Hello,

We supply equipment to police and airport bomb squads. We want to add a telescopic manipulator pole with an electric claw to our catalogue. One officer should be able to approach a suspect object, watch it on a screen, pick it up, carry it off and set it down, alone and from a distance. We expect to sell about 100 a year.

The claw must carry 10 kg at full reach, pointing down or straight ahead. Handle and controls must then be at least 2.7 m behind the claw. The jaws must open to 220 mm, take pipes as well as boxes, and close from fully open within 8 s. The officer sets how hard they grip. The claw must turn about its own axis without end, one turn in 12 s or less. It must keep its hold when the power fails, and a slip of the thumb must not make it drop the object.

It has to pick things up from the floor and raise the jaws to 1.2 m with the full load. Officers differ in height, so the pole needs at least 150 mm of height adjustment.

The tool travels in a van, ready assembled: at most 2.8 m long when shortened, with the claw hanging down. Doorways and train aisles limit the width to 650 mm. The complete tool should weigh no more than 8.3 kg.

It works outdoors from -20 to 55 °C, sealed to IP65, and runs for 3 hours on its own battery. Our 7 inch monitor (12 V, 5 W) and bullet camera (12 V, 2 W) go on it. Both have a 1/4-20 UNC mounting thread.

Please send us your proposal.

Regards,
Purchasing, special equipment

**Design reasoning**

Distances "s" run along the pole from its tail.

**Ten kilos, four metres out**

1. **Worst load.** With the claw straight ahead, the pads are 300 mm beyond its hinge at s = 4,030, so 98 N acts at s = 4,330. Carried on a strap (front eye at 1,258) and a handle (914), this makes 98 × 3.07 = 301 N m, or 875 N at the hand. Nobody holds that.

2. **A leg on two wheels, at s = 1,825.** The load's moment is now 98 × 2.505 = 245 N m. With the pole level, that takes 269 N at the handle, or 142 N on the tail at s = 95. Nose-down on the longest leg, the arm about the axle grows to 2.73 m, and the load alone needs 98 × 2.73 / 0.911 = 294 N at the handle; the tool's own weight adds some 60 N. I design for 300 N there, and for 150 N on the tail, so this pose takes a hand on each. That holds only for pushes square to the pole, under which free wheels roll back; straight down, the handle's arm is just 0.911 × cos 23.5° - 1.09 × sin 23.5° = 0.40 m. Both wheels need a brake against the leg, worked from the handle; one against the axle would not hold, as that turns in its tee. The leg grips the rear tube, because the others must slide.

3. **Battery in the tail.** On the officer's belt it would balance nothing. Here the 0.99 kg pack, 1,725 mm behind the leg, gives 16.8 N m and saves 18 N at the handle.

**A pole that fits the van**

4. **Three nested carbon tubes.** One tube of full length exceeds 2.8 m. Two tubes would shorten about as far as three, so this is a close call. Three keep the longest tube at 1,750 mm and make the front one thinner, but the extra collar weighs more than that saves. Stresses from the payload where each tube leaves its support:
   - rear, 40/36 mm: 114 MPa
   - middle, 34/30 mm: 150 MPa
   - front, 28/25 mm: 143 N m on 786 mm³, 182 MPa

   Such tubes stand 500 MPa or more, so sag governs rather than strength, and the fibres lie mostly lengthwise.

5. **Overlap of 290 and 300 mm.** The front tube's guide rings are 275 mm apart on centres, so 144 N m loads the rear one with about 520 N. The rings are phenolic laminate, bonded on. Each collar is clamped to its outer tube; a lever draws its slit ring onto the inner one.

6. **Leg.** A 35 mm post slides in a 40 mm tube, with five pin holes 50 mm apart, and levers take up the play. Two M5 screws at 2.5 N m pull 5,000 N and press the clamp's liner on the pole with 2 × 5,000 / (40 × 55) = 4.5 MPa. The phenolic liner keeps carbon off aluminium.

**A claw that turns without twisting a wire**

7. **Motors in the head.** A rod or shaft from the rear would have to telescope too. A grip motor inside the turning claw would need a slip ring. Instead both motors stay still: the grip's pull rod runs through the hollow spindle, and a thrust bearing lets the claw turn round it.

8. **Grip.** A 110 rpm gearmotor turns a Tr10 × 2 screw: 3.67 mm/s, so the 26.3 mm stroke takes 7.2 s. Its lead angle of 4° stays under the 6° at which greased bronze slides on steel (friction 0.1), so it locks without a brake. At 2 N m and 30% efficiency it pulls about 1,880 N; the current limit holds it to 1,850 N. The needle bearing that takes the reaction is rated at 39 kN static.

9. **Parallel jaws.** Bell cranks of 32 mm drive fingers of 140 mm, and outer links keep the jaws parallel. Shut, each jaw presses with 925 × 32 cos 24.3° / (140 cos 10.8°) = 196 N. Holding 98 N between two jaws then needs a friction coefficient of 0.25; dry rubber gives 0.5 or more, wet or greasy objects are to be tested. Two pads in a shallow V seat a pipe.

10. **Rotation.** A 190 rpm gearmotor and a 32:1 worm turn the claw in 10.1 s and, again with a lead angle of 4°, lock it. Lasting torque is 0.14 × 32 × 0.4 = 1.8 N m, with a peak of 6.5 N m. With the claw ahead, a 10 kg object may hang 66 mm off the axis briefly, but only 18 mm for long.

11. **Claw angle by pin.** With the claw ahead, the load alone puts 98 × 0.3 = 29 N m on the hinge, over four times the rotation's peak. A third motor would add mass at the worst place. A 6 mm ball-lock pin, 16 mm from the hinge, holds three angles 45° apart. It carries 1,840 N, which is 77 MPa on the housing's two 2 mm walls, whose 6061-T6 yields at some 270 MPa.

**Power, commands and cables**

12. **Supply.** The pack holds 12.8 V × 9 Ah = 115 Wh, or 3.5 h at 33 W. The tool's live connector halves are female.

13. **Commands.** One sprung toggle each turns and grips. Opening also needs a button, so one thumb cannot drop the object. A knob sets the grip's current limit from 0.8 to 3.1 A, and a stop button cuts both motors.

14. **Cables outside the pole.** Inside, 1.58 m of slack would have to go somewhere. Outside, it sags between clips, two of which slide.

**Making 100 a year**

- Clamps, lock collars, housings: 6061, milled; slits sawn last.
- Claw hub, crosshead, jaws: 7075, milled. Finger plates, links and claw plates: 7075, laser-cut, pivots reamed in a jig.
- Spindle, screw, rod, nut, pins: turned. The rod is tempered 420 stainless, because load on one jaw bends its stem.
- Battery case, lid, cable clips: PA12 powder, printed without a mould.
- Flat lids and brackets: 5052, laser-cut. Gaskets: foam, laser-cut.
- Bought: carbon tubes, wheels, bearings, worm set, motors, levers, lock pins, connectors, battery pack.

**Assembly and service**

1. Build axle, wheels and leg; pin on the leg clamp.
2. Slide in the rear tube; thread on clamps and clips.
3. Ring and nest the inner tubes, then clamp on the collars.
4. Fit control box and battery box.
5. Build the drive and close its terminal box. Fit claw and camera, then pin the drive into the head housing.
6. Fit head, monitor and strap; plug in, and test with 10 kg.

For service, the leg comes off with one pin, once its lever is slack. The claw comes off with one thumb screw and the rod's nut.

**Check against the brief**

- 10 kg, down or ahead: to be tested; the sections worked out above carry it. I estimate 50 mm of sag unloaded and 160 mm more under load with the claw down, or some 230 mm more with it ahead.
- One officer alone: missed, for want of a brake. Even with one, the worst pose would take some 350 N at the handle, so the other hand must press on the tail; to be tested.
- Handle and controls 2.7 m back: met, 2.98 m from the control box's front to the claw's axis. The rubber sleeve ahead of it ends at 2.70 m; 100 mm further forward, a hand on it would be only 2.6 m from the claw.
- Opening 220 mm: met, set to 224 with the switch within 4 mm.
- Pipes and boxes: pipes seat; boxes touch the pads' outer edges, to be tested.
- Closing in 8 s: met, 7.2 s. Turn in 12 s: met, 10.1 s, endless, up to 18 mm off the axis; nearer 66 mm the motor slows, and its stall cut-off, after some 3 s at the current limit, may stop it within the turn; to be tested.
- Adjustable grip: met, 0.8 to 3.1 A. Hold without power: met, lead angles of 4° against 6° of friction. No accidental opening: met, toggle and button sit 64 mm apart.
- Floor to 1.2 m: met in reach; lifting the full load waits for the brake. About 16° nose-down reaches the floor. With the tail down, the pads stand at 1.62 m, or about 1.43 m after loaded sag.
- Height adjustment 150 mm: met, 200 mm.
- Shortened length 2.8 m: met, 4,087 - 763 - 820 = 2,504 mm over the drive's barrel, and about 2.65 m with the claw turned lengthwise and fully open.
- Width 650 mm: met, 560 mm over the stub axles.
- Mass 8.3 kg: missed. By groups I estimate leg 2.1, rear tube with fittings 2.3, battery box 1.6, middle tube 0.5, front tube 0.7, drive 1.4 and claw 0.8: 9.4 kg. The brake adds to that, and a carbon leg would save only part of the 1.1 kg, at a price. Question to the buyer: what mass above 8.3 kg is acceptable?
- 3 hours: met at 33 W, with both motors always running. At -20 °C such cells give some 60%, or 2.1 h at that rate, so the real duty has to be worked out, then tested.
- IP65 and temperatures: to be tested.
- Monitor and camera threads: met, 1/4-20 UNC on monitor arm and camera screw.
- Known weak spot: the wheels have no brake yet, and I expect the parked tool to tip onto its claw on slopes above about 6°. The instructions have it shortened, and the brake locked, before it is let go: front tube, drive and claw, 2.9 kg, then sit 1.58 m further back, which shifts at least 40 N m toward the tail, while each degree of slope costs under 2 N m.

The brake still has to be worked out. With 350 N at the handle, square to the pole, it must hold 350 × sin 23.5° = 140 N at the tyres, or 11 N m about the axle. It must also lock for parking, and unhook from the handle when the leg comes off. I won't release the tool without it; the mass waits for the buyer's answer.

design.py (build123d, millimetres) builds the pieces and their assembly, and ends with product, the parts list, where each made piece names the folder of its shop programs. Its other words: bodies: what moves as one, the first standing still; joins: how the copies of a body hold; joints: a tree, each at 0 in the pose drawn; stops: copies that meet at the end of a range; loops: pins that close a linkage; couples: gears, screws, belts and cables; followers: pushed along until they touch; rolls: how it runs on the floor; cables: drawn only; order: each copy with the way it comes from, and how far; show: about six seconds of the product at work; along: threaded on before the wire is fixed; yearly: how many are made in a year; spec: the ratings, loads, sizes and flows of such a product; drives: what moves each axis; tools: tool points with their payload. Part 1 of 4:

FILE: design.py
"""Telescopic bomb disposal manipulator: a carbon pole on a wheeled leg, with a turning electric claw."""

import math
from dataclasses import dataclass

from build123d import *


# Places on the pole are (s, y, w): s from the tail along it, y across, w square to both and upward.
UP, DOWN, FORE, AFT, NEAR, FAR = (0, 0, 1), (0, 0, -1), (1, 0, 0), (-1, 0, 0), (0, -1, 0), (0, 1, 0)
LEAD_IN, SLIP, BOND, SLIT, END_PLAY = 0.5, 0.1, 0.3, 2, 0.5
EDGE_BREAK = 0.3  # on cut edges that a hand meets, where the piece is not tumbled
BEARING_FIT, DOWEL_FIT, BUSH_FIT = 0.006, 0.02, 0.04  # interference
COARSE = {2: 0.4, 2.5: 0.45, 3: 0.5, 4: 0.7, 5: 0.8, 6: 1, 8: 1.25, 10: 1.5, 12: 1.75}
CLEAR = {2.5: 2.9, 3: 3.4, 4: 4.5, 5: 5.5, 6: 6.6}
QUARTER, QUARTER_PITCH = 6.35, 1.27  # 1/4-20 UNC camera thread

# Tubes: outside, bore, rear end, length. The head bends the pole down by some 50 mm; it is drawn straight
REAR_D, REAR_BORE, REAR_S, REAR_L = 40, 36, 260, 1750
MIDDLE_D, MIDDLE_BORE, MIDDLE_S, MIDDLE_L = 34, 30, 1720, 1150
FRONT_D, FRONT_BORE, FRONT_S, FRONT_L = 28, 25, 2570, 1200
RING_L, RING_PLAY = 25, 0.2  # guide rings
COLLAR_L, COLLAR_SOCKET, COLLAR_SLEEVE, COLLAR_LUG_W, COLLAR_LUG_TOP, LEVER_X, LEVER_W = 85, 60, 63, 20, 38, 75, 31
COLLAR_FOOT_L, COLLAR_FOOT_B, COLLAR_FOOT_H, COLLAR_SCREWS_X, COLLAR_SAW_X, SAW_D = 36, 14, 13, (9, 27), 30, 63  # the clamp under the collar
COLLAR_1_S, COLLAR_2_S = REAR_S + REAR_L - COLLAR_SOCKET, MIDDLE_S + MIDDLE_L - COLLAR_SOCKET
CLAMP_L, CLAMP_D, CLAMP_TOP, CLAMP_SIDE, CLAMP_SCREW_W = 14, 45, 28, 27.5, -27.5
GRIP_S, EYE_S, BOX_CLAMP_S, MONITOR_S, SLEEVE_S = 914, (950, 1258), 1050, 1468, 1288
CLAMPS_S = (GRIP_S, EYE_S[0], BOX_CLAMP_S, EYE_S[1], MONITOR_S)
CLIP_L, CLIP_WALL, CLIP_EYE, REAR_CLIPS_S, MIDDLE_CLIP_S, FRONT_CLIP_S = 12, 1.6, 12, (588, 1556), 2416, 3160
CLIP_GRIP, CLIP_GATE = 0.6, 3.6
EYE_W, HOOK_L, HOOK_DROOP, STRAP_B, STRAP_T = 39, 36, 35, 32, 1.5
BALL_W, MONITOR_LEAN, MONITOR_STUD, MONITOR_DROP, MONITOR = 94, 36, 30, 18, (180, 120, 22)

# Leg and wheels
LEG_S, LEG_H, LEG_D, POST_D, POST_L = 1825, 890, 40, 35, 400
LEG_WALL, POST_WALL, POST_RING_L = 1.5, 2, 15  # walls, and the guide rings on the post
LINER_D, LINER_LIP, POST_PIN_W = 43, (47, 1.5), 38  # liner of the leg clamp, and the pin that holds the post in it
LEG_CLAMP, LEG_CLAMP_LUG = dict(bore=LINER_D + SLIP, ring=51, length=55, tube=POST_D, socket=44, floor=26, mouth=80), (20, 45)
POST_LUG, POST_LEVER_Y, POST_LEVER_W, POST_SAW = (20, 38, 30), 31.5, 64, (47, -38)  # width, reach and length of the lug that clamps the post, on the far side
AXLE_D, AXLE_WALL, TRACK, WHEEL_D, RIM_D, HUB_B = 28, 1.5, 500, 160, 128, 32
TEE_BUSH, TEE_FLANGE, AXLE_COLLAR = (AXLE_D, 30, 10), (35, 1), (35, 6)
AXLE_TEE = dict(bore=TEE_BUSH[1], ring=37, length=48, tube=LEG_D, socket=44, floor=22, mouth=115)
LEG_LUG_B, LEG_SCREWS_R, TEE_LUG, TEE_SCREWS_W, TEE_SAW_W = 14, 31.5, (38, 65), (70, 104), 58  # the lugs of collar and tee point forward
LEG_COLLAR_L, LEG_COLLAR_D, LEG_COLLAR_RING, LEG_COLLAR_GUIDE, LEG_COLLAR_LUG, LEG_COLLAR_SCREWS, LEG_PIN_D, LEG_PIN_Z = 70, 45, 19, 24, 40, (33, 60), 8, 47
LEG_HOLES, LEG_PITCH, POST_OVER = 5, 50, 1  # the post runs so far past its first and its last hole
LEG_LIFT, LEG_COLLAR_W = (LEG_HOLES - 1) * LEG_PITCH, LEG_CLAMP["mouth"] + POST_OVER
LEG_TOP = LEG_COLLAR_W + LEG_COLLAR_GUIDE
POST_RINGS_W = (LEG_TOP + LEG_LIFT + POST_OVER + POST_RING_L, LEG_CLAMP["floor"] + POST_L)  # their lower ends; the upper ring is the pull-out stop
LEG_L = LEG_H - LEG_TOP - AXLE_TEE["floor"]
STUB_SHOULDER = 6
AXLE_L = TRACK - HUB_B - 2 * STUB_SHOULDER

# Battery box, drawn on its side: x = s, y = w, z toward the near side
CASE_L, CASE_B, CASE_FLOOR, CASE_R, CASE_WALL, CASE_SPLIT, CASE_BOSS_L = 298, 84, -60, 8, 3, -30, 14
# Gaskets of closed-cell EPDM foam are squeezed by a third; the lids seat on lands round their screws
CASE_GASKET_T, CASE_GAP, GASKET_T, GASKET_GAP, LAND_D = 3, 2, 1.5, 1, 5.6
CASE_SIDE = ((0, CASE_FLOOR, CASE_R), (198, CASE_FLOOR, 120), (CASE_L, -36, CASE_R), (CASE_L, 35, CASE_R), (95, 40, 300), (0, 25, CASE_R))
CASE_SCREWS = ((6, -54), (100, -55), (196, -54), (292, -30.5), (292, 29), (196, 32.5), (100, 34), (6, 20))
PACK, PACK_AT = (162, 70, 54), (100, -14, -10)  # 4S3P pack of 26650 cells
PANEL, PANEL_AT, PANEL_T, PANEL_SCREWS = (76, 62), (104, -18), 2, (66, 52)
GAUGE, GAUGE_AT, MAIN_SWITCH_AT, CHARGE_AT, FUSE_AT, OUTLET_AT = (22, 12), (-12, 12), (17, 12), (-19, -11), (0, -11), (19, -11)
TAIL_S, TAIL_D, TAIL_SCREW_S = 240, 44, 250
TAIL_BORE, DRAIN_D = 24, 4  # drain of the pole
PACK_PLUG, PACK_PLUG_AT = (10.2, 5.2, 10), (200, -19, -13)  # XT30 pair

# Control box, drawn on its back: x along the pole, y = w, z toward the near side
BOX, BOX_S, BOX_W, BOX_WALL, BOX_R, LID_T, PANEL_Z = (210, 72, 42), 973, -8, 2.5, 6, 2, 29
LID_SCREWS = [(x, y) for x in (-100, 0, 100) for y in (-31, 31)]
SOCKETS_X, TOGGLES_X, STOP_X, ENABLE_X = (-52, -21, 30, 64), (31, 54), 78, -33
BONDED_SEAL = (10, 5.5, 1)
FORCE_Y, LAMP_Y, FORCE_Z, FORCE_THREAD, FORCE_DOTS = 10, -11, 26, 10, (10.5, 5, 270)  # knob with its scale, and lamp, on the rear wall
BOARD, BOARD_X, BOARD_Z, BOARD_HOLES = (100, 44, 1.6), -20, 10, (92, 36)
BOARD_PLUGS = {"J1": (-34, -14), "J2": (-35, 13), "J3": (-3, 14), "J4": (10.5, 14), "J5": (22, -15), "J6": (44, 7), "J7": (44, -7), "J8": (23, 14)}
# The nets on a switch's tags, in their order; board and wires both follow these lists.
TURN_TOGGLE, GRIP_TOGGLE, ENABLE_TAGS = ("LEFT", "+5V", "RIGHT"), ("CLOSE", "+5V", "OPEN_ASKED"), ("OPEN_ASKED", "OPEN")
LAMP_TAGS, FORCE_TAGS, MOTOR_CORES = ("+5V", "RUN"), ("FORCE_HIGH", "FORCE", "FORCE_LOW"), ("TURN_A", "TURN_B", "GRIP_A", "GRIP_B")
BOARD_PINS, PIN_PITCH = {"J3": (TURN_TOGGLE, GRIP_TOGGLE), "J4": (ENABLE_TAGS,), "J8": (LAMP_TAGS, FORCE_TAGS)}, 2.5
PLUG_THREAD, PLUG_REACH, PANEL_NUT_T = 12, 12, 2.5  # M12 x 1 circular plugs, IEC 61076-2-101 and -111
OUTLET_THREAD, OUTLET_FLATS, OUTLET_DEEP = 16, 19, 7  # their female sockets mount by M16 x 1.5
DIODE, DIODE_LEAD, DIODE_AT = (5.3, 9.5), 1.3, (2.5, 4, 11)  # DO-201AD, behind the charging socket

# Head housing, drawn about its pivot
CLAW_S, PIVOT_X, PIVOT_D, ANGLE_PIN_D, ANGLE_PIN_R, ANGLE_STEP = 4062, -32, 8, 6, 16, 45
HOUSING_B, HOUSING_H, HOUSING_WALL, HOUSING_R, HOUSING_L, HOUSING_NOSE = 50, 40, 2, 4, 258, 14
HOUSING_S = CLAW_S + PIVOT_X - HOUSING_L
SOCKET_SLEEVE, SOCKET_PLUG, SOCKET_D, SOCKET_LUG, FERRULE_HEAD, HEAD_SCREW_X = 45, 36, 35, -29, 27, 14
SOCKET_SAW_END = (-20, -43)
PLUG_SCREWS = ((10, 12), (26, -12))
HEAD_OUTLET, BUFFER_AT = (-195, -10), (-140, -16)
LEAD_CLIP_AT, LEAD_D, P_CLIP = (-65, -9.5), 4.5, (10, 1, 8)  # the camera's lead, and width, thickness and reach of its clips, on the far side
INLET_L = 14  # the moulded back of the head's socket
TOP_STEP, BOTTOM_WINDOW, HEAD_DRAIN_D, ANGLE_OVER = 43, 78, 6, 1.1  # the drive swings so far past the last pin hole

# Drive, drawn about the claw's axis at the height of the pole's
BARREL_D, CAP_Z, GEAR_Z, JOINT_Z, TOP_Z, SKIRT_Z, COVER_Z = 50, -77, -71, -28, 23.5, 41.5, 97.5
BOLT_R, BOLT_ANGLES, DOWEL_ANGLES, CHAMBER_D, NUT_ROOM_D, SPIGOT_D = 21, (-25, 50, 130, 205), (20, 160), 36, 31, 30
SPINDLE_D, SPINDLE_BEARING, SPINDLE_SEAL_D, SPINDLE_NOSE = 20, (20, 32, 7), 23, -100
LOWER_BEARING_Z, UPPER_BEARING_Z, KEY = -69, -45, (3, 3, 14)
NEEDLE, NEEDLE_T, WEB_T, SPINDLE_PLAY = (17, 30), (2.75, 2, 1), 2.5, 0.2  # shaft washer WS81103, needle cage AXK1730, washer AS1730
NEEDLE_Z = JOINT_Z - WEB_T - sum(NEEDLE_T)
KEY_FLOOR, KEYWAY_TO, HUB_KEY_Z = 8.2, 11.4, -89
MODULE, TEETH, WHEEL_FACE, WHEEL_RIM_D, BACKLASH, WORM_D, WORM_L = 1, 32, 10, 34.8, 0.2, 14, 18
WORM_BORE, WORM_HUB, WORM_PIN = 6, (11, 8), (2, 10)
WORM_LEAD = math.pi * MODULE
WORM_Y, WORM_Z, WORM_FRONT, WORM_BACK, GEAR_BACK = -(MODULE * TEETH + WORM_D) / 2, -51, 12, -26, -33
FRONT_BEARING, BACK_BEARING, WHEEL_BEARING = (6, 15, 5), (8, 22, 7), (12, 28, 8)
MOUNT_B, MOUNT_T, MOUNT_SPIGOT, MOUNT_SCREWS, TURN_MOTOR_D, TURN_MOTOR_L, TURN_MOTOR_SCREWS = 40, 5, 8, 30, 24, 58, 18
TUBE_D, TUBE_BORE, TUBE_THREAD, TUBE_L, TUBE_CAP_D, TUBE_CAP_L, TUBE_IN_CAP = 35, 32, 33, 143, 39, 24, 20.45
WIRE_WAY, WAY_ANGLE, MOUNT_WAY_R, GEAR_WAY_R = 8, 65, 11, 15.9  # all ways let a plug through
DUCT_R, DUCT_B, DUCT_ANGLES, WELL_Z, COVER_BAY = 20.25, 6.5, (222, 245), -40.5, (19, 236, 9, 10)
# An open slot in the joint face leads from the duct into the terminal box, and is as high as that: the largest plug, JST XHP-3, is 9.8 x 5.7 x 7.5
PLUG_SLOT_B, PLUG_SLOT = 8, ((-27, -16), (-14, -16))
CAMERA_AT, CAMERA_DIP, CAMERA_BOSS = (-210, -48), 48, 13
CAMERA_CLAMP_X, CAMERA_CLAMP, CAMERA_PAD, CAMERA_LUG, CAMERA_SCREWS = -152, (40, 12), (22, 26), (12, 28), 12  # ring, pad and lug of the clamp on the motor tube
CHAMBER_TOP, THRUST_Z, THRUST, SCREW_COLLAR, MOTOR_Z = 5.5, 8, (10, 18, 5.5), 2.5, 26.5  # the nut runs on after the pads have met, while the claw takes up its load
RECESS_Z = THRUST_Z + 2 * THRUST[2] + SCREW_COLLAR
GRIP_MOTOR_D, GRIP_MOTOR_L, GRIP_MOTOR_SCREWS, SHAFT_L = 28, 66, 23, 16
GRIP_SHAFT_D, TURN_SHAFT_D, SHAFT_KEY = 6, 4, (2, 0.8, 10)  # DIN 6885 key 2 x 2 x 10, standing 0.8 proud
SCREW_D, SCREW_PITCH, SCREW_TIP = 10, 2, -38  # Tr10 x 2, self-locking; drawn and listed as a plain thread of that size and pitch
NUT_D, NUT_L, NUT_FLANGE_D, NUT_FLANGE_T, NUT_THREAD_L, NUT_RAMP_D, NUT_LAND = 14, 56, 29, 4, 16, 25, 0.6
GUIDE_D, GUIDE_L, GUIDE_R, GUIDE_ANGLES = 4, 40, 12, (135, 315)
ROD_D, ROD_STEM_D, ROD_STEM_L, ROD_BUSH, STEM_BUSH, STEM_WASHER = 12, 10, 48, (12, 14, 8), (10, 12, 8), (16, 1)
CHEEK_B, CHEEK_T, CHEEK_R = 45.4, 4, 22
CHEEK_BACK = PIVOT_X - CHEEK_R
TERMINAL_TOP, TERMINAL_ROOM, TERMINAL_FLOOR, TERMINAL_SCREWS = -5, (34, 19), -23, 39.6
TERMINAL_Z = (TERMINAL_TOP + JOINT_Z) / 2
PLUG_SLOT_TOP = TERMINAL_Z + TERMINAL_ROOM[1] / 2 - 0.5
HEAD_BOARD, HEAD_BOARD_DROP, SOCKET_PINS = (31, 17, 1.6), 5, (3.6, 3.6)
HEAD_PLUGS = {"J2": (-9.5, 3.4), "J3": (9.8, 0), "J4": (-9.5, -4.2)}  # grip motor, limit switch, rotation motor
HEAD_PINS = {"J2": (1.25, 0), "J3": (0, 2.5), "J4": (1, 0)}  # from a plug's middle to each of its two wires
SWITCH, SWITCH_Y, SWITCH_SCREWS_Y, SWITCH_PITCH, SWITCH_BAY = (12.8, 6.5, 5.8), -14.8, -19.5, 6.5, (8.3, -22.6, 8.5)
PLUNGER_OUT, PLUNGER_IN, PLUNGER_TRAVEL = 1.85, 1.5, 1.7

# Claw, drawn in its own plane: x across, y along the claw's axis
HUB_TOP, HUB_L, HUB_T, HUB_SCREW, COTTER = CAP_Z - 1, 52, 25, (21, -87), (10.5, -92)
# The limit switch ends opening within 4 mm of OPENING, so never under the rated 220; the nut meets the gear housing 1 mm of stroke later.
INNER, OUTER, FINGER_L, CRANK_L, OPENING, AS_SET = (65, -138), (81, -117), 140, 32, 224, 20
OFFSET = (OUTER[0] - INNER[0], OUTER[1] - INNER[1])
PLATE_T, FINGER_T, LINK_T, CARRIER_T, FINGER_GAP, PIN_D, BUSH_D, BRACE_AT = 3, 4, 6, 16, 16.4, 6, 8, (-3, -42)
CROSSHEAD_H, CROSSHEAD_BOSS, FORK_B, FORK_FLOOR, JAW_SEAT, JAW_Y, JAW_KNOB = 14, (18, 28), 6.4, 11, -22, -22, -8
JAW, JAW_BOSS, JAW_RIB, BRACE_THREAD = (44, 46, 8), 4, 2, 3
VEE, PAD, PAD_GAP = 15, (JAW[0], 21, 3), 2  # two pads in a shallow V seat a pipe
PAD_IN = JAW[2] - JAW_SEAT + (PAD_GAP + PAD[1]) * math.sin(math.radians(VEE)) + PAD[2] * math.cos(math.radians(VEE))


def finger_angle(opening):
    return math.degrees(math.asin((opening / 2 + PAD_IN - INNER[0]) / FINGER_L))


def polar(r, angle):
    return r * math.cos(math.radians(angle)), r * math.sin(math.radians(angle))


SHUT, SET, WIDE = finger_angle(0), finger_angle(AS_SET), finger_angle(OPENING)
LEVEL = (SHUT + WIDE) / 2  # the cranks lie level at half the swing
CRANK = polar(CRANK_L, 180 - LEVEL)
CROSS_SHUT, CROSS_SET, CROSS_WIDE = (INNER[1] + polar(CRANK_L, 180 + a - LEVEL)[1] for a in (SHUT, SET, WIDE))
NUT_Z = JOINT_Z + NUT_FLANGE_T + 1 + CROSS_SET - CROSS_WIDE
ROD_L = NUT_Z - NUT_L - CROSS_SET - CROSSHEAD_BOSS[1] / 2 - STEM_WASHER[1]

# Parked on level ground, the tool stands on its wheels and on the heel of the battery box; it is nearly in balance, and has no brake.
HEEL = (LEG_S - CASE_R, LEG_H + CASE_FLOOR + CASE_R)
TILT = math.degrees(math.atan2(HEEL[1], HEEL[0]) + math.asin((WHEEL_D / 2 - CASE_R) / math.hypot(*HEEL)))


@dataclass
class Drilling:
    """A hole that starts at a point and runs along a direction; how: drill, ream or tap; sink: a counterbore's diameter and depth."""

    at: tuple
    along: tuple
    d: float
    depth: float
    how: str = "drill"
    through: bool = False
    sink: tuple = ()
    fine: float = 0

    @property
    def pitch(self):
        return self.fine or COARSE[self.d]

    @property
    def core(self):
        return self.d - self.pitch if self.how == "tap" else self.d - 0.2 if self.how == "ream" else self.d

    @property
    def core_depth(self):
        return self.depth + (0 if self.through or self.how == "drill" else 2 * self.pitch if self.how == "tap" else 0.7)

    def place(self, lift=0):
        """Where a screw's head bears, lift above the mouth."""
        return facing(self.at, -Vector(self.along)) * Pos(0, 0, lift - (self.sink[1] if self.sink else 0))


def facing(at, way):
    return Location(Plane(origin=at, z_dir=way))


def chamfered(points):
    """The corners (a, b) or (a, b, chamfer) of a closed outline, with the chamfers cut."""
    corners = []
    for before, (a, b, *cut), after in zip(points[-1:] + points[:-1], points, points[1:] + points[:1]):
        here = Vector(a, b)
        corners += [here + (Vector(*p[:2]) - here).normalized() * cut[0] for p in (before, after)] if cut else [here]
    return [(p.X, p.Y) for p in corners]


def half_section(*points, on=Plane.XZ):
    """The sketch of a turned shape, from its corners (diameter, z) or (diameter, z, chamfer)."""
    with BuildSketch(on) as sketch:
        with BuildLine():
            Polyline(*chamfered([(d / 2, *rest) for d, *rest in points]), close=True)
        make_face()
    return sketch.sketch


def outline(*spots, on=Plane.XY):
    """A sketch through spots, anticlockwise: a corner (x, y), a rounded corner (x, y, r), or a lobe ((x, y), r) round a centre; r < 0 is a bay."""
    lobes = [(Vector(*s[0]), s[1]) if isinstance(s[0], tuple) else (Vector(*s[:2]), 0) for s in spots]
    ways = [Vector(*polar(1, math.degrees(math.atan2((b - a).Y, (b - a).X) + math.asin((ra - rb) / (b - a).length)))) for (a, ra), (b, rb) in zip(lobes, lobes[1:] + lobes[:1])]
    arcs = []
    for spot, (centre, r), come, go in zip(spots, lobes, ways[-1:] + ways[:-1], ways):
        if r:
            arcs.append((centre + Vector(come.Y, -come.X) * r, centre + Vector(go.Y, -go.X) * r, come))
        else:
            back = spot[2] * math.tan(math.radians(come.get_angle(go)) / 2) if len(spot) == 3 else 0
            arcs.append((centre - come * back, centre + go * back, come))
    with BuildSketch(on) as sketch:
        with BuildLine():
            for (start, end, way), following in zip(arcs, arcs[1:] + arcs[:1]):
                if (end - start).length > 1e-6:
                    TangentArc(start, end, tangent=way)
                Line(end, following[0])
        make_face()
    return sketch.sketch


def oblong(x0, x1, y0, y1, r=0, on=Plane.XY):
    return outline((x0, y0, r), (x1, y0, r), (x1, y1, r), (x0, y1, r), on=on)


def discs(d, *centres, on=Plane.XY):
    with BuildSketch(on) as sketch:
        with Locations(*(centres or [(0, 0)])):
            Circle(d / 2)
    return sketch.sketch


def hexagon(flats, on=Plane.XY):
    with BuildSketch(on) as sketch:
        RegularPolygon(flats / 2, 6, major_radius=False)
    return sketch.sketch


def level(z):
    return Plane.XY.offset(z)


def across(x):
    return Plane.YZ.offset(x)


def bore(at, way, *points):
    """Cuts a stepped bore, given as for half_section, whose z runs from at along way."""
    frame = Plane(origin=at, z_dir=way)
    revolve(half_section(*points, on=Plane(at, frame.x_dir, -frame.y_dir)), Axis(at, way), mode=Mode.SUBTRACT)


def mouth(d, z=0, inward=1, size=LEAD_IN):
    """The corners of a bore's lead-in."""
    return (d + 2 * size, z), (d, z + inward * size)


def drill(holes):
    """Cuts Drillings: a thread at its major diameter, and a blind hole with the drill's point."""
    for h in holes:
        start = ((h.sink[0], 0), (h.sink[0], h.sink[1]), (h.d, h.sink[1])) if h.sink else mouth(h.d, size=0.3) if h.how == "ream" else ((h.d, 0),)
        pilot = ((h.core, h.depth), (h.core, h.core_depth)) if h.core_depth > h.depth else ()
        bore(h.at, h.along, (0, 0), *start, (h.d, h.depth), *pilot, (0, h.core_depth + (0 if h.through else 0.3 * h.core)))


def pinch(x, z, lug_b, m, side=-1, slit=SLIT):
    """The hole of a screw that draws a slit shut: clear in the first lug, tapped in the second."""
    return [Drilling((x, side * lug_b / 2, z), (0, -side, 0), CLEAR[m], (lug_b - slit) / 2, through=True),
            Drilling((x, side * lug_b / 2, z), (0, -side, 0), m, lug_b, "tap", True)]


def lugged(d, *lugs, on=Plane.XY, root=4.5):
    """A round sketch with lugs (angle, width, reach), blended in for the cutter."""
    with BuildSketch(on) as sketch:
        Circle(d / 2)
        for angle, width, reach in lugs:
            Rectangle(reach, width, rotation=angle, align=(Align.MIN, Align.CENTER))
        corners = sketch.vertices()
        roots = [v for v in corners if abs(math.hypot(v.X, v.Y) - d / 2) < 1e-4 and sum(e.geom_type == GeomType.LINE and e.distance_to(v) < 1e-4 for e in sketch.edges())]
        tips = [Vector(v) for v in corners if math.hypot(v.X, v.Y) > d / 2 + 1e-3]
        fillet(roots, root)
        fillet([v for v in sketch.vertices() if any((Vector(v) - t).length < 1e-4 for t in tips)], 1.5)
    return sketch.sketch


def sleeve(outside, inside, length, edge=0):
    with BuildPart() as part:
        ends = (edge,) if edge else ()
        revolve(half_section((inside, 0, *ends), (outside, 0, *ends), (outside, length, *ends), (inside, length, *ends)), Axis.Z)
    return part.part


# ---------------------------------------------------------------- pole


def make_middle_guide_ring():
    return sleeve(REAR_BORE - RING_PLAY, MIDDLE_D + SLIP, RING_L, 0.3)


def make_front_guide_ring():
    return sleeve(MIDDLE_BORE - RING_PLAY, FRONT_D + SLIP, RING_L, 0.3)


COLLAR_HOLES = pinch(LEVER_X, LEVER_W, COLLAR_LUG_W, 6, side=1)


def collar_pinch(outer):
    return [h for x in COLLAR_SCREWS_X for h in pinch(x, -outer / 2 - 8.5, COLLAR_FOOT_B, 4, side=1)]


def collar_saw(outer):
    """How far below the axis the middle of the slitting saw runs."""
    return outer / 2 - 4 + SAW_D / 2


def lock_collar(outer, inner):
    """Two screws at 1.5 N m clamp it to the outer tube; its slit ring grips the inner one, and its shoulder stops the guide ring. Slackened, it comes off with the inner tube."""
    with BuildPart() as part:
        extrude(discs(outer + 5, on=across(0)), COLLAR_SLEEVE)
        extrude(lugged(outer + 5, (270, COLLAR_FOOT_B, outer / 2 + COLLAR_FOOT_H), on=across(0)), COLLAR_FOOT_L)
        extrude(lugged(inner + 7, (90, COLLAR_LUG_W, COLLAR_LUG_TOP), on=across(COLLAR_SLEEVE)), COLLAR_L - COLLAR_SLEEVE)
        bore((0, 0, 0), FORE, (0, 0), *mouth(outer + SLIP), (outer + SLIP, COLLAR_SOCKET), (inner + SLIP, COLLAR_SOCKET), *mouth(inner + SLIP, COLLAR_L, -1)[::-1], (0, COLLAR_L))
        extrude(oblong(-outer, outer, 0, outer + 10, on=across(COLLAR_SLEEVE)), SLIT, mode=Mode.SUBTRACT)
        extrude(oblong(-SLIT / 2, SLIT / 2, 0, outer + 10, on=across(COLLAR_SLEEVE)), COLLAR_L, mode=Mode.SUBTRACT)
        with BuildSketch(Plane.XZ):
            with Locations((0, -collar_saw(outer))):
                SlotCenterToCenter(2 * COLLAR_SAW_X, SAW_D)
        extrude(amount=SLIT / 2, both=True, mode=Mode.SUBTRACT)
        drill(COLLAR_HOLES + collar_pinch(outer))
    return part.part


def make_rear_lock_collar():
    return lock_collar(REAR_D, MIDDLE_D)


def make_front_lock_collar():
    return lock_collar(MIDDLE_D, FRONT_D)


CLAMP_PINCH = pinch(0, CLAMP_SCREW_W, 16, 4, side=1)
CLAMP_PADS = [Drilling((0, 0, CLAMP_TOP), DOWN, 6, CLAMP_TOP - REAR_D / 2 + 1, "tap", True), Drilling((0, -CLAMP_SIDE, 0), FAR, 5, CLAMP_SIDE - REAR_D / 2 + 1, "tap", True)]


def make_pole_clamp():
    """One clamp for grip, strap eyes and monitor on its top pad, and for the control box on its side pad."""
    with BuildPart() as part:
        extrude(lugged(CLAMP_D, (90, 14, CLAMP_TOP), (180, 14, CLAMP_SIDE), (270, 16, 32), on=across(-CLAMP_L / 2)), CLAMP_L)
        bore((-CLAMP_L / 2, 0, 0), FORE, (0, 0), *mouth(REAR_D + SLIP), *mouth(REAR_D + SLIP, CLAMP_L, -1)[::-1], (0, CLAMP_L))
        extrude(oblong(-SLIT / 2, SLIT / 2, -REAR_D, 0, on=across(0)), CLAMP_L, both=True, mode=Mode.SUBTRACT)
        drill(CLAMP_PINCH + CLAMP_PADS)
    return part.part


def clip_eye(d):
    """The shortened pole closes on its two sliding clips, so their eyes hang below the lug that comes up against them."""
    lug = {REAR_D: 0, MIDDLE_D: MIDDLE_D / 2 + COLLAR_FOOT_H, FRONT_D: -SOCKET_LUG}[d]
    return -(max((d - CLIP_GRIP) / 2 + CLIP_WALL, lug + END_PLAY) + CLIP_EYE / 4)


def cable_clip(d):
    """A springy ring, open at the top and smaller than its tube; two cables are pressed through the gate of the eye below."""
    r = (d - CLIP_GRIP) / 2
    with BuildPart() as part:
        with BuildSketch(across(0)) as sketch:
            Circle(r + CLIP_WALL)
            with Locations((0, clip_eye(d))):
                SlotOverall(CLIP_EYE + 2 * CLIP_WALL, CLIP_EYE / 2 + 2 * CLIP_WALL)
                Rectangle(CLIP_WALL, -clip_eye(d), align=(Align.CENTER, Align.MIN))  # the web that carries a lowered eye
            fillet(sketch.vertices().filter_by(lambda v: clip_eye(d) + 1 < v.Y < -1), 1.5)
            Circle(r, mode=Mode.SUBTRACT)
            with Locations((0, clip_eye(d))):
                SlotOverall(CLIP_EYE, CLIP_EYE / 2, mode=Mode.SUBTRACT)
                Rectangle(CLIP_GATE, CLIP_EYE, align=(Align.CENTER, Align.MAX), mode=Mode.SUBTRACT)
            Rectangle(4, d, align=(Align.CENTER, Align.MIN), mode=Mode.SUBTRACT)
        extrude(amount=CLIP_L / 2, both=True)
    return part.part


def make_rear_cable_clip():
    return cable_clip(REAR_D)


def make_middle_cable_clip():
    return cable_clip(MIDDLE_D)


def make_front_cable_clip():
    return cable_clip(FRONT_D)


TAIL_HOLES = [Drilling((0, -TAIL_D / 2, TAIL_SCREW_S - TAIL_S), FAR, 6, (TAIL_D - TAIL_BORE) / 2 + 0.5, "tap", True)]


def make_tail_ferrule():
    """Bonded over the rear tube, which drains through it; the battery case slides onto it."""
    collar, end, tube = CASE_L - TAIL_S, CASE_L - TAIL_S + 20, REAR_S - TAIL_S
    with BuildPart() as part:
        revolve(half_section((TAIL_BORE, 0), (TAIL_D, 0, 1), (TAIL_D, collar), (52, collar, LEAD_IN), (52, end, 2), (REAR_D + BOND, end, LEAD_IN), (REAR_D + BOND, tube), (TAIL_BORE, tube)), Axis.Z)
        drill(TAIL_HOLES)
    return part.part


FERRULE_Z = HOUSING_S + HEAD_SCREW_X - FRONT_S - FRONT_L
TIP_HOLES = [Drilling((-FRONT_D / 2, 0, FERRULE_Z), FORE, 5, 14, "tap")]


def make_tip_ferrule():
    """Bonded into the front tube; the head's thumb screw pins it."""
    with BuildPart() as part:
        revolve(half_section((0, 8), (21, 8), (21, -50, LEAD_IN), (FRONT_BORE - BOND, -50, LEAD_IN), (FRONT_BORE - BOND, 0), (FRONT_D, 0), (FRONT_D, FERRULE_HEAD, 1), (0, FERRULE_HEAD)), Axis.Z)
        drill(TIP_HOLES)
    return part.part


# ---------------------------------------------------------------- leg


def tee(bore_d, ring, length, tube, socket, floor, mouth_z, socket_lug, ring_lug=()):
    """A ring along x, with a socket for a tube below it; the socket's lug points toward +y."""
    (width, reach, long), side = socket_lug, socket / 2 + 1
    with BuildPart() as part:
        extrude(lugged(socket, (90, width, reach), on=level(-floor), root=10.5), floor - mouth_z)
        extrude(oblong(side, 2 * reach, long - mouth_z, 0, 4.5, on=across(0)), length, both=True, mode=Mode.SUBTRACT)
        extrude(lugged(ring, (90, *ring_lug), on=across(0)) if ring_lug else discs(ring, on=across(0)), length / 2, both=True)
        extrude(outline(((0, 0), ring / 2), (-side, -floor), (side, -floor), on=across(0)), length / 2, both=True)
        bore((-length / 2, 0, 0), FORE, (0, 0), *mouth(bore_d), *mouth(bore_d, length, -1)[::-1], (0, length))
        bore((0, 0, -mouth_z), UP, (0, 0), *mouth(tube + SLIP), (tube + SLIP, mouth_z - floor), (0, mouth_z - floor))
    return part.part


def saw_cut(middle, end):
    """The slit along a tee's socket, as the saw leaves it; the points are its arbor's, in y and z."""
    with BuildSketch(across(0)) as sketch:
        SlotCenterPoint(middle, end, SAW_D)
    extrude(sketch.sketch, SLIT / 2, both=True, mode=Mode.SUBTRACT)


def socket_pinch(y, w, lug_b, m):
    """As pinch, for the lug of a tee's socket: the screw runs toward +x."""
    return [Drilling((-lug_b / 2, y, -w), FORE, h.d, h.depth, h.how, True) for h in pinch(0, 0, lug_b, m)]


LEG_CLAMP_PINCH = [h for side in (-1, 1) for h in pinch(side * (LEG_CLAMP["length"] / 2 - 10), LEG_CLAMP_LUG[1] - 6, LEG_CLAMP_LUG[0], 5)]
# The pin's hole is wider in the slit wall, which so can close
LEG_CLAMP_PIN = [Drilling((0, LEG_CLAMP["socket"] / 2 + 1, -POST_PIN_W), NEAR, d, depth, through=True) for d, depth in ((LEG_PIN_D + SLIP, LEG_CLAMP["socket"] + 1), (LEG_PIN_D + 0.6, 8))]
POST_PINCH = socket_pinch(POST_LEVER_Y, POST_LEVER_W, POST_LUG[0], 6)


def make_leg_clamp():
    """Two screws at 2.5 N m press the liner onto the pole with 4.5 MPa, which holds 6 kN along it and 120 N m about it; half of the slit stays open.
    A cross cut frees the far half of the socket, so that a lever draws its whole length shut on the post."""
    floor, mouth_z = LEG_CLAMP["floor"], LEG_CLAMP["mouth"]
    with BuildPart() as part:
        add(tee(*LEG_CLAMP.values(), POST_LUG, LEG_CLAMP_LUG))
        extrude(oblong(-SLIT / 2, SLIT / 2, 0, LEG_CLAMP_LUG[1] + 1, on=across(0)), LEG_CLAMP["length"], both=True, mode=Mode.SUBTRACT)
        extrude(oblong(-POST_D, POST_D, 0, POST_LUG[1] + 1, on=level(-floor)), -SLIT, mode=Mode.SUBTRACT)
        saw_cut((POST_SAW[0], -mouth_z), POST_SAW)
        drill(LEG_CLAMP_PINCH + LEG_CLAMP_PIN + POST_PINCH)
    return part.part


def make_leg_clamp_liner():
    """Bonded into the clamp up to its lip, slit to slit. It is hard, and keeps the carbon off the aluminium."""
    (lip, thick), length = LINER_LIP, LEG_CLAMP["length"]
    with BuildPart() as part:
        revolve(half_section((REAR_D + SLIP, -thick, LEAD_IN), (lip, -thick, 0.3), (lip, 0), (LINER_D, 0), (LINER_D, length, 0.3), (REAR_D + SLIP, length, LEAD_IN)), Axis.Z)
        extrude(oblong(-lip, 0, -SLIT / 2, SLIT / 2, on=level(-thick)), length + thick, mode=Mode.SUBTRACT)
    return part.part


TEE_PINCH = [h for w in TEE_SCREWS_W for h in socket_pinch(LEG_SCREWS_R, w, LEG_LUG_B, 4)]
TEE_SAW = (collar_saw(LEG_D), -TEE_SAW_W)


def make_axle_tee():
    """Two screws clamp its slit socket on the leg tube."""
    with BuildPart() as part:
        add(tee(*AXLE_TEE.values(), (LEG_LUG_B, *TEE_LUG)))
        saw_cut((TEE_SAW[0], -AXLE_TEE["mouth"]), TEE_SAW)
        drill(TEE_PINCH)
    return part.part


def make_axle_collar():
    return sleeve(AXLE_COLLAR[0], AXLE_D + BOND, AXLE_COLLAR[1], 0.3)


LEG_COLLAR_PINCH = [h for z in LEG_COLLAR_SCREWS for h in pinch(LEG_SCREWS_R, -z, LEG_LUG_B, 4)]
LEG_COLLAR_LEVER = pinch(LEG_SCREWS_R, -LEG_COLLAR_RING / 2, COLLAR_LUG_W, 6, side=1)  # on the far side
LEG_COLLAR_PIN = [Drilling((0, -LEG_COLLAR_D / 2, -LEG_PIN_Z), FAR, LEG_PIN_D + SLIP, LEG_COLLAR_D, through=True)]


def make_leg_collar():
    """Two screws clamp it to the leg tube; a lever draws its ring shut on the post, and its shoulder stops the post's guide ring."""
    with BuildPart() as part:
        extrude(lugged(LEG_COLLAR_D, (0, COLLAR_LUG_W, LEG_COLLAR_LUG), root=6.5), -LEG_COLLAR_RING)
        extrude(lugged(LEG_COLLAR_D, (0, LEG_LUG_B, LEG_COLLAR_LUG), on=level(-LEG_COLLAR_RING), root=6.5), LEG_COLLAR_RING - LEG_COLLAR_L)
        bore((0, 0, 0), DOWN, (0, 0), *mouth(POST_D + SLIP), (POST_D + SLIP, LEG_COLLAR_GUIDE), (LEG_D + SLIP, LEG_COLLAR_GUIDE), *mouth(LEG_D + SLIP, LEG_COLLAR_L, -1)[::-1], (0, LEG_COLLAR_L))
        extrude(oblong(0, LEG_COLLAR_LUG + 1, -SLIT / 2, SLIT / 2), -LEG_COLLAR_L, mode=Mode.SUBTRACT)
        extrude(oblong(0, LEG_COLLAR_LUG + 1, -LEG_D, LEG_D, on=level(-LEG_COLLAR_RING)), -SLIT, mode=Mode.SUBTRACT)
        drill(LEG_COLLAR_PINCH + LEG_COLLAR_LEVER + LEG_COLLAR_PIN)
    return part.part


def make_post_guide_ring():
    """Turned to suit the batch of leg tube."""
    return sleeve(LEG_D - 2 * LEG_WALL - RING_PLAY, POST_D + SLIP, POST_RING_L, 0.3)


def plain_tube(d, wall, length, holes=()):
    with BuildPart() as part:
        with BuildSketch():
            Circle(d / 2)
            Circle(d / 2 - wall, mode=Mode.SUBTRACT)
        extrude(amount=length)
        drill(holes)
    return part.part


PIN_W = LEG_COLLAR_W + LEG_PIN_Z
POST_HOLES = [Drilling((0, -POST_D / 2, POST_L + LEG_CLAMP["floor"] - PIN_W - k * LEG_PITCH), FAR, LEG_PIN_D + SLIP, POST_D, through=True) for k in range(LEG_HOLES)]
POST_HOLES += [Drilling((0, -POST_D / 2, POST_L + LEG_CLAMP["floor"] - POST_PIN_W), FAR, LEG_PIN_D + 0.4, POST_D, through=True)]
LEG_TUBE_HOLES = [Drilling((0, -LEG_D / 2, LEG_L + LEG_TOP - PIN_W), FAR, LEG_PIN_D + 0.4, LEG_D, through=True)]


def make_leg_post():
    return plain_tube(POST_D, POST_WALL, POST_L, POST_HOLES)


def make_leg_tube():
    return plain_tube(LEG_D, LEG_WALL, LEG_L, LEG_TUBE_HOLES)


def make_axle_tube():
    return plain_tube(AXLE_D, AXLE_WALL, AXLE_L)


STUB_THREAD = (STUB_SHOULDER + HUB_B, STUB_SHOULDER + HUB_B + 14)


def make_stub_axle():
    plug, journal, seat_end = AXLE_D - 2 * AXLE_WALL - BOND, WHEEL_BEARING[0] - 0.02, STUB_THREAD[0] - 2
    with BuildPart() as part:
        revolve(half_section((0, -3), (20, -3), (20, -30, LEAD_IN), (plug, -30, LEAD_IN), (plug, 0), (AXLE_D, 0), (AXLE_D, 3, LEAD_IN), (16, 3), (16, STUB_SHOULDER), (journal, STUB_SHOULDER), (journal, seat_end, LEAD_IN),
                             (7.8, seat_end), (7.8, STUB_THREAD[0]), (10, STUB_THREAD[0]), (10, STUB_THREAD[1], 1), (0, STUB_THREAD[1])), Axis.Z)
    return part.part


def make_wheel_spacer():
    return sleeve(16, WHEEL_BEARING[0] + 0.2, HUB_B - 2 * WHEEL_BEARING[2], 0.3)


def make_wheel_centre():
    seat, half = WHEEL_BEARING[1] - 0.08, HUB_B / 2
    side = [(24, half - WHEEL_BEARING[2]), (seat, half - WHEEL_BEARING[2]), (seat, half, LEAD_IN), (38, half, 1), (40, 7), (48, 3), (RIM_D - 22, 2), (RIM_D - 8, 7), (RIM_D - 5, 13), (RIM_D, 13)]
    with BuildPart() as part:
        revolve(half_section(*side, *[(d, -z, *edge) for d, z, *edge in side[::-1]]), Axis.Z)
    return part.part


def make_tyre():
    with BuildPart() as part:
        revolve(outline((RIM_D / 2, -14, 1), (WHEEL_D / 2, -15, 11), (WHEEL_D / 2, 15, 11), (RIM_D / 2, 14, 1), on=Plane.XZ), Axis.Z)
    return part.part


# ---------------------------------------------------------------- battery box


def case_side(inset=0, z=0):
    with BuildSketch(level(z)) as sketch:
        add(outline(*CASE_SIDE))
        if inset:
            offset(amount=-inset)
    return sketch.sketch


def case_room(z=0):
    """The room inside the rim, less the bosses of the lid's screws."""
    with BuildSketch(level(z)) as sketch:
        add(case_side(CASE_WALL))
        add(discs(11, *CASE_SCREWS), mode=Mode.SUBTRACT)
    return sketch.sketch


def grid(size, centre=(0, 0)):
    return [(centre[0] + i * size[0] / 2, centre[1] + j * size[1] / 2) for i in (-1, 1) for j in (-1, 1)]


def centred(size, centre=(0, 0), play=0, r=0, z=0):
    return oblong(*(c + side * (s / 2 + play) for c, s in zip(centre, size[:2]) for side in (-1, 1)), r, on=level(z))


PANEL_LAND, PANEL_WINDOW, TAIL_SLEEVE, LID_Z = CASE_B / 2 - PANEL_T, (60, 46), (9, 6.2, 6), CASE_SPLIT - CASE_GAP


def make_battery_case():
    top, inside = CASE_B / 2, CASE_B / 2 - CASE_WALL
    with BuildPart() as part:
        extrude(case_side(z=CASE_SPLIT), top - CASE_SPLIT)
        fillet(part.faces().sort_by(Axis.Z)[-1].edges(), 6)
        extrude(case_room(CASE_SPLIT), CASE_BOSS_L, mode=Mode.SUBTRACT)
        extrude(case_side(CASE_WALL, inside - 2), CASE_SPLIT + CASE_BOSS_L + 2 - inside, mode=Mode.SUBTRACT)
        extrude(case_side(CASE_WALL + 7.5, inside - 2), 2, mode=Mode.SUBTRACT)
        for x in (48, 160):  # cradle of the pack
            extrude(oblong(x - 1, x + 1, CASE_FLOOR + 1, 30, on=level(inside)), -50)
        extrude(oblong(2, PACK_PLUG_AT[0] + 7.5, PACK_AT[1] - 1, PACK_AT[1] + 1, on=level(inside)), -50)
        extrude(oblong(49, 159, -20, 0, on=level(inside)), -50, mode=Mode.SUBTRACT)
        extrude(centred(PACK, PACK_AT[:2], 0.3, z=PACK_AT[2] + PACK[2] / 2), -PACK[2], mode=Mode.SUBTRACT)
        extrude(oblong(150, 170, -45, -22, 3, on=level(inside - 4)), -14, mode=Mode.SUBTRACT)  # way for the pack's leads
        extrude(centred(PACK_PLUG, PACK_PLUG_AT[:2], 2.4, z=inside - 50), 8)  # holder of the pack's socket
        extrude(centred(PACK_PLUG, PACK_PLUG_AT[:2], 0.2, z=inside - 50), 8, mode=Mode.SUBTRACT)
        extrude(centred(PANEL, PANEL_AT, 2, 5, inside), -CASE_WALL)
        extrude(discs(8, *grid(PANEL_SCREWS, PANEL_AT), on=level(inside)), -10)
        extrude(centred(PANEL, PANEL_AT, 0.3, 4.3, top), -PANEL_T - GASKET_GAP, mode=Mode.SUBTRACT)
        extrude(centred(PANEL_WINDOW, PANEL_AT, r=5, z=top), -14, mode=Mode.SUBTRACT)
        extrude(discs(LAND_D, *grid(PANEL_SCREWS, PANEL_AT), on=level(PANEL_LAND)), -GASKET_GAP)
        extrude(discs(LAND_D, *CASE_SCREWS, on=level(LID_Z)), CASE_GAP)
        with BuildSketch(level(inside)):  # bulkhead that takes a hand's push on the box to the socket
            add(oblong(TAIL_S - CASE_WALL, TAIL_S + 1, 2 * CASE_FLOOR, -2 * CASE_FLOOR))
            add(case_side(1), mode=Mode.INTERSECT)
        extrude(amount=CASE_SPLIT + 2 - inside)
        with BuildSketch():  # drain from the socket's floor to the outside
            add(oblong(TAIL_S - CASE_WALL, TAIL_S + 6, 2 * CASE_FLOOR, 0))
            add(case_side(1), mode=Mode.INTERSECT)
        extrude(amount=DRAIN_D / 2 + 2.5, both=True)
        extrude(discs(TAIL_D + 6, on=across(TAIL_S - CASE_WALL)), CASE_L - TAIL_S + 1)  # socket of the tail
        extrude(discs(18, (TAIL_SCREW_S, 0), on=level(inside + 1)), -20)
        bore((CASE_L, 0, 0), AFT, (0, 0), *mouth(TAIL_D + 0.4, size=1), (TAIL_D + 0.4, CASE_L - TAIL_S + 0.5), (0, CASE_L - TAIL_S + 0.5))
        drill([Drilling((TAIL_SCREW_S, 0, top), DOWN, TAIL_SLEEVE[0] + 0.2, 23, through=True, sink=(11.5, 14.2)), Drilling((TAIL_S + 1.5, 0, 0), NEAR, DRAIN_D, -CASE_FLOOR, through=True)])
        drill([Drilling((*p, LID_Z), UP, 2.3, 12.5) for p in CASE_SCREWS] + [Drilling((*p, PANEL_LAND), DOWN, 2.3, 8.2) for p in grid(PANEL_SCREWS, PANEL_AT)])
    return part.part


CASE_LID_HOLES = [Drilling((*p, -CASE_B / 2), UP, 3.3, CASE_B / 2 + LID_Z, through=True, sink=(6.2, 7.5)) for p in CASE_SCREWS]


def make_battery_lid():
    with BuildPart() as part:
        extrude(case_side(z=LID_Z), -CASE_B / 2 - LID_Z)
        fillet(part.faces().sort_by(Axis.Z)[0].edges(), 4)
        extrude(case_room(LID_Z), CASE_WALL - CASE_B / 2 - LID_Z, mode=Mode.SUBTRACT)
        drill(CASE_LID_HOLES)
    return part.part


def make_battery_gasket():
    with BuildPart() as part:
        extrude(case_side(), CASE_GASKET_T)
        extrude(case_room(), CASE_GASKET_T, mode=Mode.SUBTRACT)
        extrude(discs(LAND_D + 0.2, *CASE_SCREWS), CASE_GASKET_T, mode=Mode.SUBTRACT)
    return part.part


FOAM_T = 3


def make_foam_pad():
    with BuildPart() as part:
        extrude(centred((PACK[0] - 10, PACK[1] - 10), r=5), FOAM_T)
    return part.part


def make_panel_gasket():
    with BuildPart() as part:
        extrude(centred(PANEL, r=4), GASKET_T)
        extrude(centred(PANEL_WINDOW, r=5), GASKET_T, mode=Mode.SUBTRACT)
        extrude(discs(LAND_D + 0.2, *grid(PANEL_SCREWS)), GASKET_T, mode=Mode.SUBTRACT)
    return part.part


def make_battery_panel():
    with BuildPart() as part:
        with BuildSketch():
            RectangleRounded(*PANEL, 4)
            with Locations(*grid(PANEL_SCREWS)):
                Circle(1.65, mode=Mode.SUBTRACT)
            with Locations(CHARGE_AT, OUTLET_AT):
                Circle(OUTLET_THREAD / 2 + 0.15, mode=Mode.SUBTRACT)
            with Locations(FUSE_AT):
                Circle(PLUG_THREAD / 2 + 0.15, mode=Mode.SUBTRACT)
            with Locations(MAIN_SWITCH_AT):
                Circle(3.15, mode=Mode.SUBTRACT)
            with Locations(GAUGE_AT):
                RectangleRounded(GAUGE[0] + 0.3, GAUGE[1] + 0.3, 1, mode=Mode.SUBTRACT)
        extrude(amount=PANEL_T)
    return part.part


# ---------------------------------------------------------------- control box


def box_room(z=0):
    x, y = BOX[0] / 2 - BOX_WALL, BOX[1] / 2 - BOX_WALL
    half = [(-x, 12 - y, 5), (12 - x, -y, 5), (-10, -y, 5), ((0, -31), -5), (10, -y, 5), (x - 12, -y, 5), (x, 12 - y, 5)]
    return outline(*half, *[((-s[0][0], -s[0][1]), s[1]) if isinstance(s[0], tuple) else (-s[0], -s[1], s[2]) for s in half], on=level(z))


BOX_LID_HOLES = [Drilling((*p, BOX[2] + GASKET_GAP), DOWN, 3, 7, "tap") for p in LID_SCREWS]
BOX_BOARD_HOLES = [Drilling((*p, BOARD_Z), DOWN, 3, 5.5, "tap") for p in grid(BOARD_HOLES, (BOARD_X, 0))]
BOX_CLAMP_HOLES = [Drilling((s - BOX_S, -BOX_W, BOX_WALL), DOWN, CLEAR[5], BOX_WALL, through=True) for s in (GRIP_S, BOX_CLAMP_S)]
BOX_WALL_HOLES = [Drilling((x, side * BOX[1] / 2, PANEL_Z), (0, -side, 0), d + 0.2, BOX_WALL, through=True)
                  for side, d, places in ((-1, PLUG_THREAD, SOCKETS_X[:1]), (-1, OUTLET_THREAD, SOCKETS_X[1:]), (1, 6, TOGGLES_X), (1, 16, (STOP_X,)), (1, PLUG_THREAD, (ENABLE_X,))) for x in places]

BOX_WALL_HOLES += [Drilling((-BOX[0] / 2, y, FORCE_Z), FORE, d + 0.2, BOX_WALL, through=True) for y, d in ((FORCE_Y, FORCE_THREAD), (LAMP_Y, PLUG_THREAD))]
BOX_WALL_HOLES += [Drilling((-BOX[0] / 2, FORCE_Y + y, FORCE_Z + z), FORE, 1.5, 0.3) for y, z in (polar(FORCE_DOTS[0], FORCE_DOTS[2] * (k / (FORCE_DOTS[1] - 1) - 0.5)) for k in range(FORCE_DOTS[1]))]


def make_control_box():
    with BuildPart() as part:
        extrude(centred(BOX, r=BOX_R), BOX[2])
        chamfer(part.edges().filter_by(Plane.XY), EDGE_BREAK)
        extrude(box_room(BOX_WALL), BOX[2], mode=Mode.SUBTRACT)
        extrude(discs(7, *grid(BOARD_HOLES, (BOARD_X, 0))), BOARD_Z)
        extrude(discs(LAND_D, *LID_SCREWS, on=level(BOX[2])), GASKET_GAP)
        drill(BOX_LID_HOLES + BOX_BOARD_HOLES + BOX_CLAMP_HOLES + BOX_WALL_HOLES)
    return part.part


def make_control_lid():
    with BuildPart() as part:
        extrude(centred(BOX, r=BOX_R), LID_T)
        extrude(discs(CLEAR[3], *LID_SCREWS), LID_T, mode=Mode.SUBTRACT)
    return part.part


def make_control_gasket():
    with BuildPart() as part:
        extrude(centred(BOX, r=BOX_R), GASKET_T)
        extrude(box_room(), GASKET_T, mode=Mode.SUBTRACT)
        extrude(discs(LAND_D + 0.2, *LID_SCREWS), GASKET_T, mode=Mode.SUBTRACT)
    return part.part


def make_driver_board():
    with BuildPart() as part:
        extrude(centred(BOARD), BOARD[2])
        extrude(discs(3.2, *grid(BOARD_HOLES)), BOARD[2], mode=Mode.SUBTRACT)
    return part.part


# ---------------------------------------------------------------- head housing

PLUG_B, PLUG_H = HOUSING_B - 2 * HOUSING_WALL - 0.2, HOUSING_H - 2 * HOUSING_WALL - 0.2  # milled to suit the batch of box section
SOCKET_FLOOR = FRONT_S + FRONT_L + FERRULE_HEAD - HOUSING_S + SOCKET_SLEEVE
SOCKET_PINCH = [h for x in (-36, -20) for h in pinch(x, SOCKET_LUG + 5, 16, 4)]
SOCKET_HOLES = [Drilling((x, side * PLUG_B / 2, z), (0, -side, 0), 4, 9, "tap") for side in (-1, 1) for x, z in PLUG_SCREWS]
SOCKET_HOLES += [Drilling((HEAD_SCREW_X, 0, PLUG_H / 2), DOWN, 5.2, 5, through=True)]


def make_head_socket():
    """Clamps the front tube, and plugs the head housing, which begins at x = 0."""
    with BuildPart() as part:
        extrude(lugged(SOCKET_D, (270, 16, -SOCKET_LUG), on=across(0)), -SOCKET_SLEEVE)
        extrude(oblong(-PLUG_B / 2, PLUG_B / 2, -PLUG_H / 2, PLUG_H / 2, 3, on=across(0)), SOCKET_PLUG)
        bore((-SOCKET_SLEEVE, 0, 0), FORE, (0, 0), *mouth(FRONT_D + SLIP), (FRONT_D + SLIP, SOCKET_FLOOR), (FRONT_BORE, SOCKET_FLOOR), (FRONT_BORE, SOCKET_SLEEVE + SOCKET_PLUG), (0, SOCKET_SLEEVE + SOCKET_PLUG))
        with BuildSketch(Plane.XZ):
            with Locations((SOCKET_SAW_END[0] - SOCKET_SLEEVE / 2, SOCKET_SAW_END[1])):
                SlotCenterToCenter(SOCKET_SLEEVE, SAW_D)
        extrude(amount=SLIT / 2, both=True, mode=Mode.SUBTRACT)
        drill(SOCKET_PINCH + SOCKET_HOLES)
    return part.part


HOUSING_PINS = [Drilling((x, -HOUSING_B / 2, 0), FAR, d, HOUSING_B, "ream", True) for x, d in ((0, PIVOT_D), (-ANGLE_PIN_R, ANGLE_PIN_D + SLIP))]
HOUSING_SIDE = [Drilling((x - HOUSING_L, -HOUSING_B / 2, z), FAR, CLEAR[4], HOUSING_B, through=True) for x, z in PLUG_SCREWS]
HOUSING_CLIP = [Drilling((LEAD_CLIP_AT[0], HOUSING_B / 2, LEAD_CLIP_AT[1]), NEAR, CLEAR[4], HOUSING_WALL, through=True)]
HOUSING_TOP = [Drilling((HEAD_SCREW_X - HOUSING_L, 0, HOUSING_H / 2), DOWN, CLEAR[5], HOUSING_WALL, through=True)]
HOUSING_FLOOR = [Drilling((*HEAD_OUTLET, -HOUSING_H / 2), UP, PLUG_THREAD + 0.2, HOUSING_WALL, through=True)]
HOUSING_FLOOR += [Drilling((SOCKET_PLUG - HOUSING_L + HEAD_DRAIN_D / 2, 0, -HOUSING_H / 2), UP, HEAD_DRAIN_D, HOUSING_WALL, through=True)]


def fork_window(top):
    """Corners of the cut in the top or bottom wall that lets the drive swing; the top one stops it just past 180 degrees."""
    y, end = HOUSING_B / 2 - HOUSING_WALL, HOUSING_NOSE + 12
    if top:
        return (end, -y), (end, y), (-TOP_STEP, y, 4.5), (-TOP_STEP, 14), (-COVER_Z - 6, 14, 6), (-COVER_Z - 6, -14, 6), (-TOP_STEP, -14), (-TOP_STEP, -y, 4.5)
    return (end, -y), (end, y), (-BOTTOM_WINDOW, y, 4.5), (-BOTTOM_WINDOW, -y, 4.5)


def housing_section():
    with BuildSketch(across(-HOUSING_L)) as sketch:
        RectangleRounded(HOUSING_B, HOUSING_H, HOUSING_R)
        RectangleRounded(HOUSING_B - 2 * HOUSING_WALL, HOUSING_H - 2 * HOUSING_WALL, HOUSING_R - HOUSING_WALL, mode=Mode.SUBTRACT)
    return sketch.sketch


def housing_side():
    z = HOUSING_H / 2 + 1
    return outline((-HOUSING_L - 1, -z), (3, -z), (HOUSING_NOSE, -8, 8), (HOUSING_NOSE, 8, 8), (3, z), (-HOUSING_L - 1, z), on=Plane.XZ)


def make_head_housing():
    """The sawn end is chamfered inside and out, nose and windows on the outside."""
    section, length = housing_section(), HOUSING_L + HOUSING_NOSE
    outside = Shell.extrude(section.face().outer_wire(), (length, 0, 0))
    with BuildPart() as part:
        extrude(section, length)
        extrude(housing_side(), HOUSING_B, both=True, mode=Mode.INTERSECT)
        for side in (1, -1):
            extrude(outline(*fork_window(side > 0)), side * HOUSING_H, mode=Mode.SUBTRACT)
        fork = [e for e in part.edges() if outside.distance_to(e @ 0.5) < 1e-3 and min((e @ 0).X, (e @ 1).X) > -HOUSING_L / 2]
        chamfer(fork + part.faces().sort_by(Axis.X)[0].edges(), EDGE_BREAK)
        drill(HOUSING_PINS + HOUSING_SIDE + HOUSING_CLIP + HOUSING_TOP + HOUSING_FLOOR)
    return part.part


def clip_groove(d):
    """Diameter and width of the groove for the DIN 6799 clip of a pin."""
    return d - 2, 0.75


def clevis_pin(d, grip):
    (groove, width), neck = clip_groove(d), -grip - END_PLAY
    with BuildPart() as part:
        revolve(half_section((0, 1.5), (d + 4, 1.5, LEAD_IN), (d + 4, 0), (d - 0.04, 0), (d - 0.04, neck), (groove, neck), (groove, neck - width),
                             (d - 0.04, neck - width), (d - 0.04, neck - 2.5, LEAD_IN), (0, neck - 2.5)), Axis.Z)
    return part.part


def make_pivot_pin():
    return clevis_pin(PIVOT_D, HOUSING_B)


# ---------------------------------------------------------------- drive
# Its flat joints and the thread of the motor tube take anaerobic sealant; screw, worm and thrust bearings run in grease.
# The wires run in a duct of their own, behind the wall of the nut's chamber, to a terminal box between the cheeks.


def duct(z):
    with BuildSketch(level(z)) as sketch:
        SlotArc(Edge.make_circle(DUCT_R, start_angle=DUCT_ANGLES[0], end_angle=DUCT_ANGLES[1]), DUCT_B)
    return sketch.sketch


DUCT_AT = polar(DUCT_R, sum(DUCT_ANGLES) / 2)
GEAR_WAY_AT = (WORM_Y + polar(GEAR_WAY_R, WAY_ANGLE)[0], WORM_Z + polar(GEAR_WAY_R, WAY_ANGLE)[1])
TIES = [Drilling((*polar(BOLT_R, a), GEAR_Z), UP, CLEAR[3], JOINT_Z - GEAR_Z, through=True) for a in BOLT_ANGLES]
GEAR_DOWELS = [Drilling((*polar(BOLT_R, a), JOINT_Z), DOWN, 3 - DOWEL_FIT, 5, "ream") for a in DOWEL_ANGLES]
GEAR_SWITCH = [Drilling((side * SWITCH_PITCH / 2, SWITCH_SCREWS_Y, JOINT_Z), DOWN, 2, 5, "tap") for side in (-1, 1)]
GEAR_MOUNT = [Drilling((GEAR_BACK, y, z), FORE, 3, 6, "tap") for y, z in grid((MOUNT_SCREWS, MOUNT_SCREWS), (WORM_Y, WORM_Z))]
GEAR_WIRES = [Drilling((GEAR_BACK, *GEAR_WAY_AT), FORE, WIRE_WAY, 20)]
WORM_ROOM, WORM_RELIEF, FRONT_SEAT, FRONT_SEAT_D = WORM_D + 2 * MODULE + 1, 12, WORM_FRONT + FRONT_BEARING[2], FRONT_BEARING[1] - 0.01
CHAMBER_ROOF, RING_Z, SHOULDER_D = UPPER_BEARING_Z - LEAD_IN, UPPER_BEARING_Z + SPINDLE_BEARING[2], 29
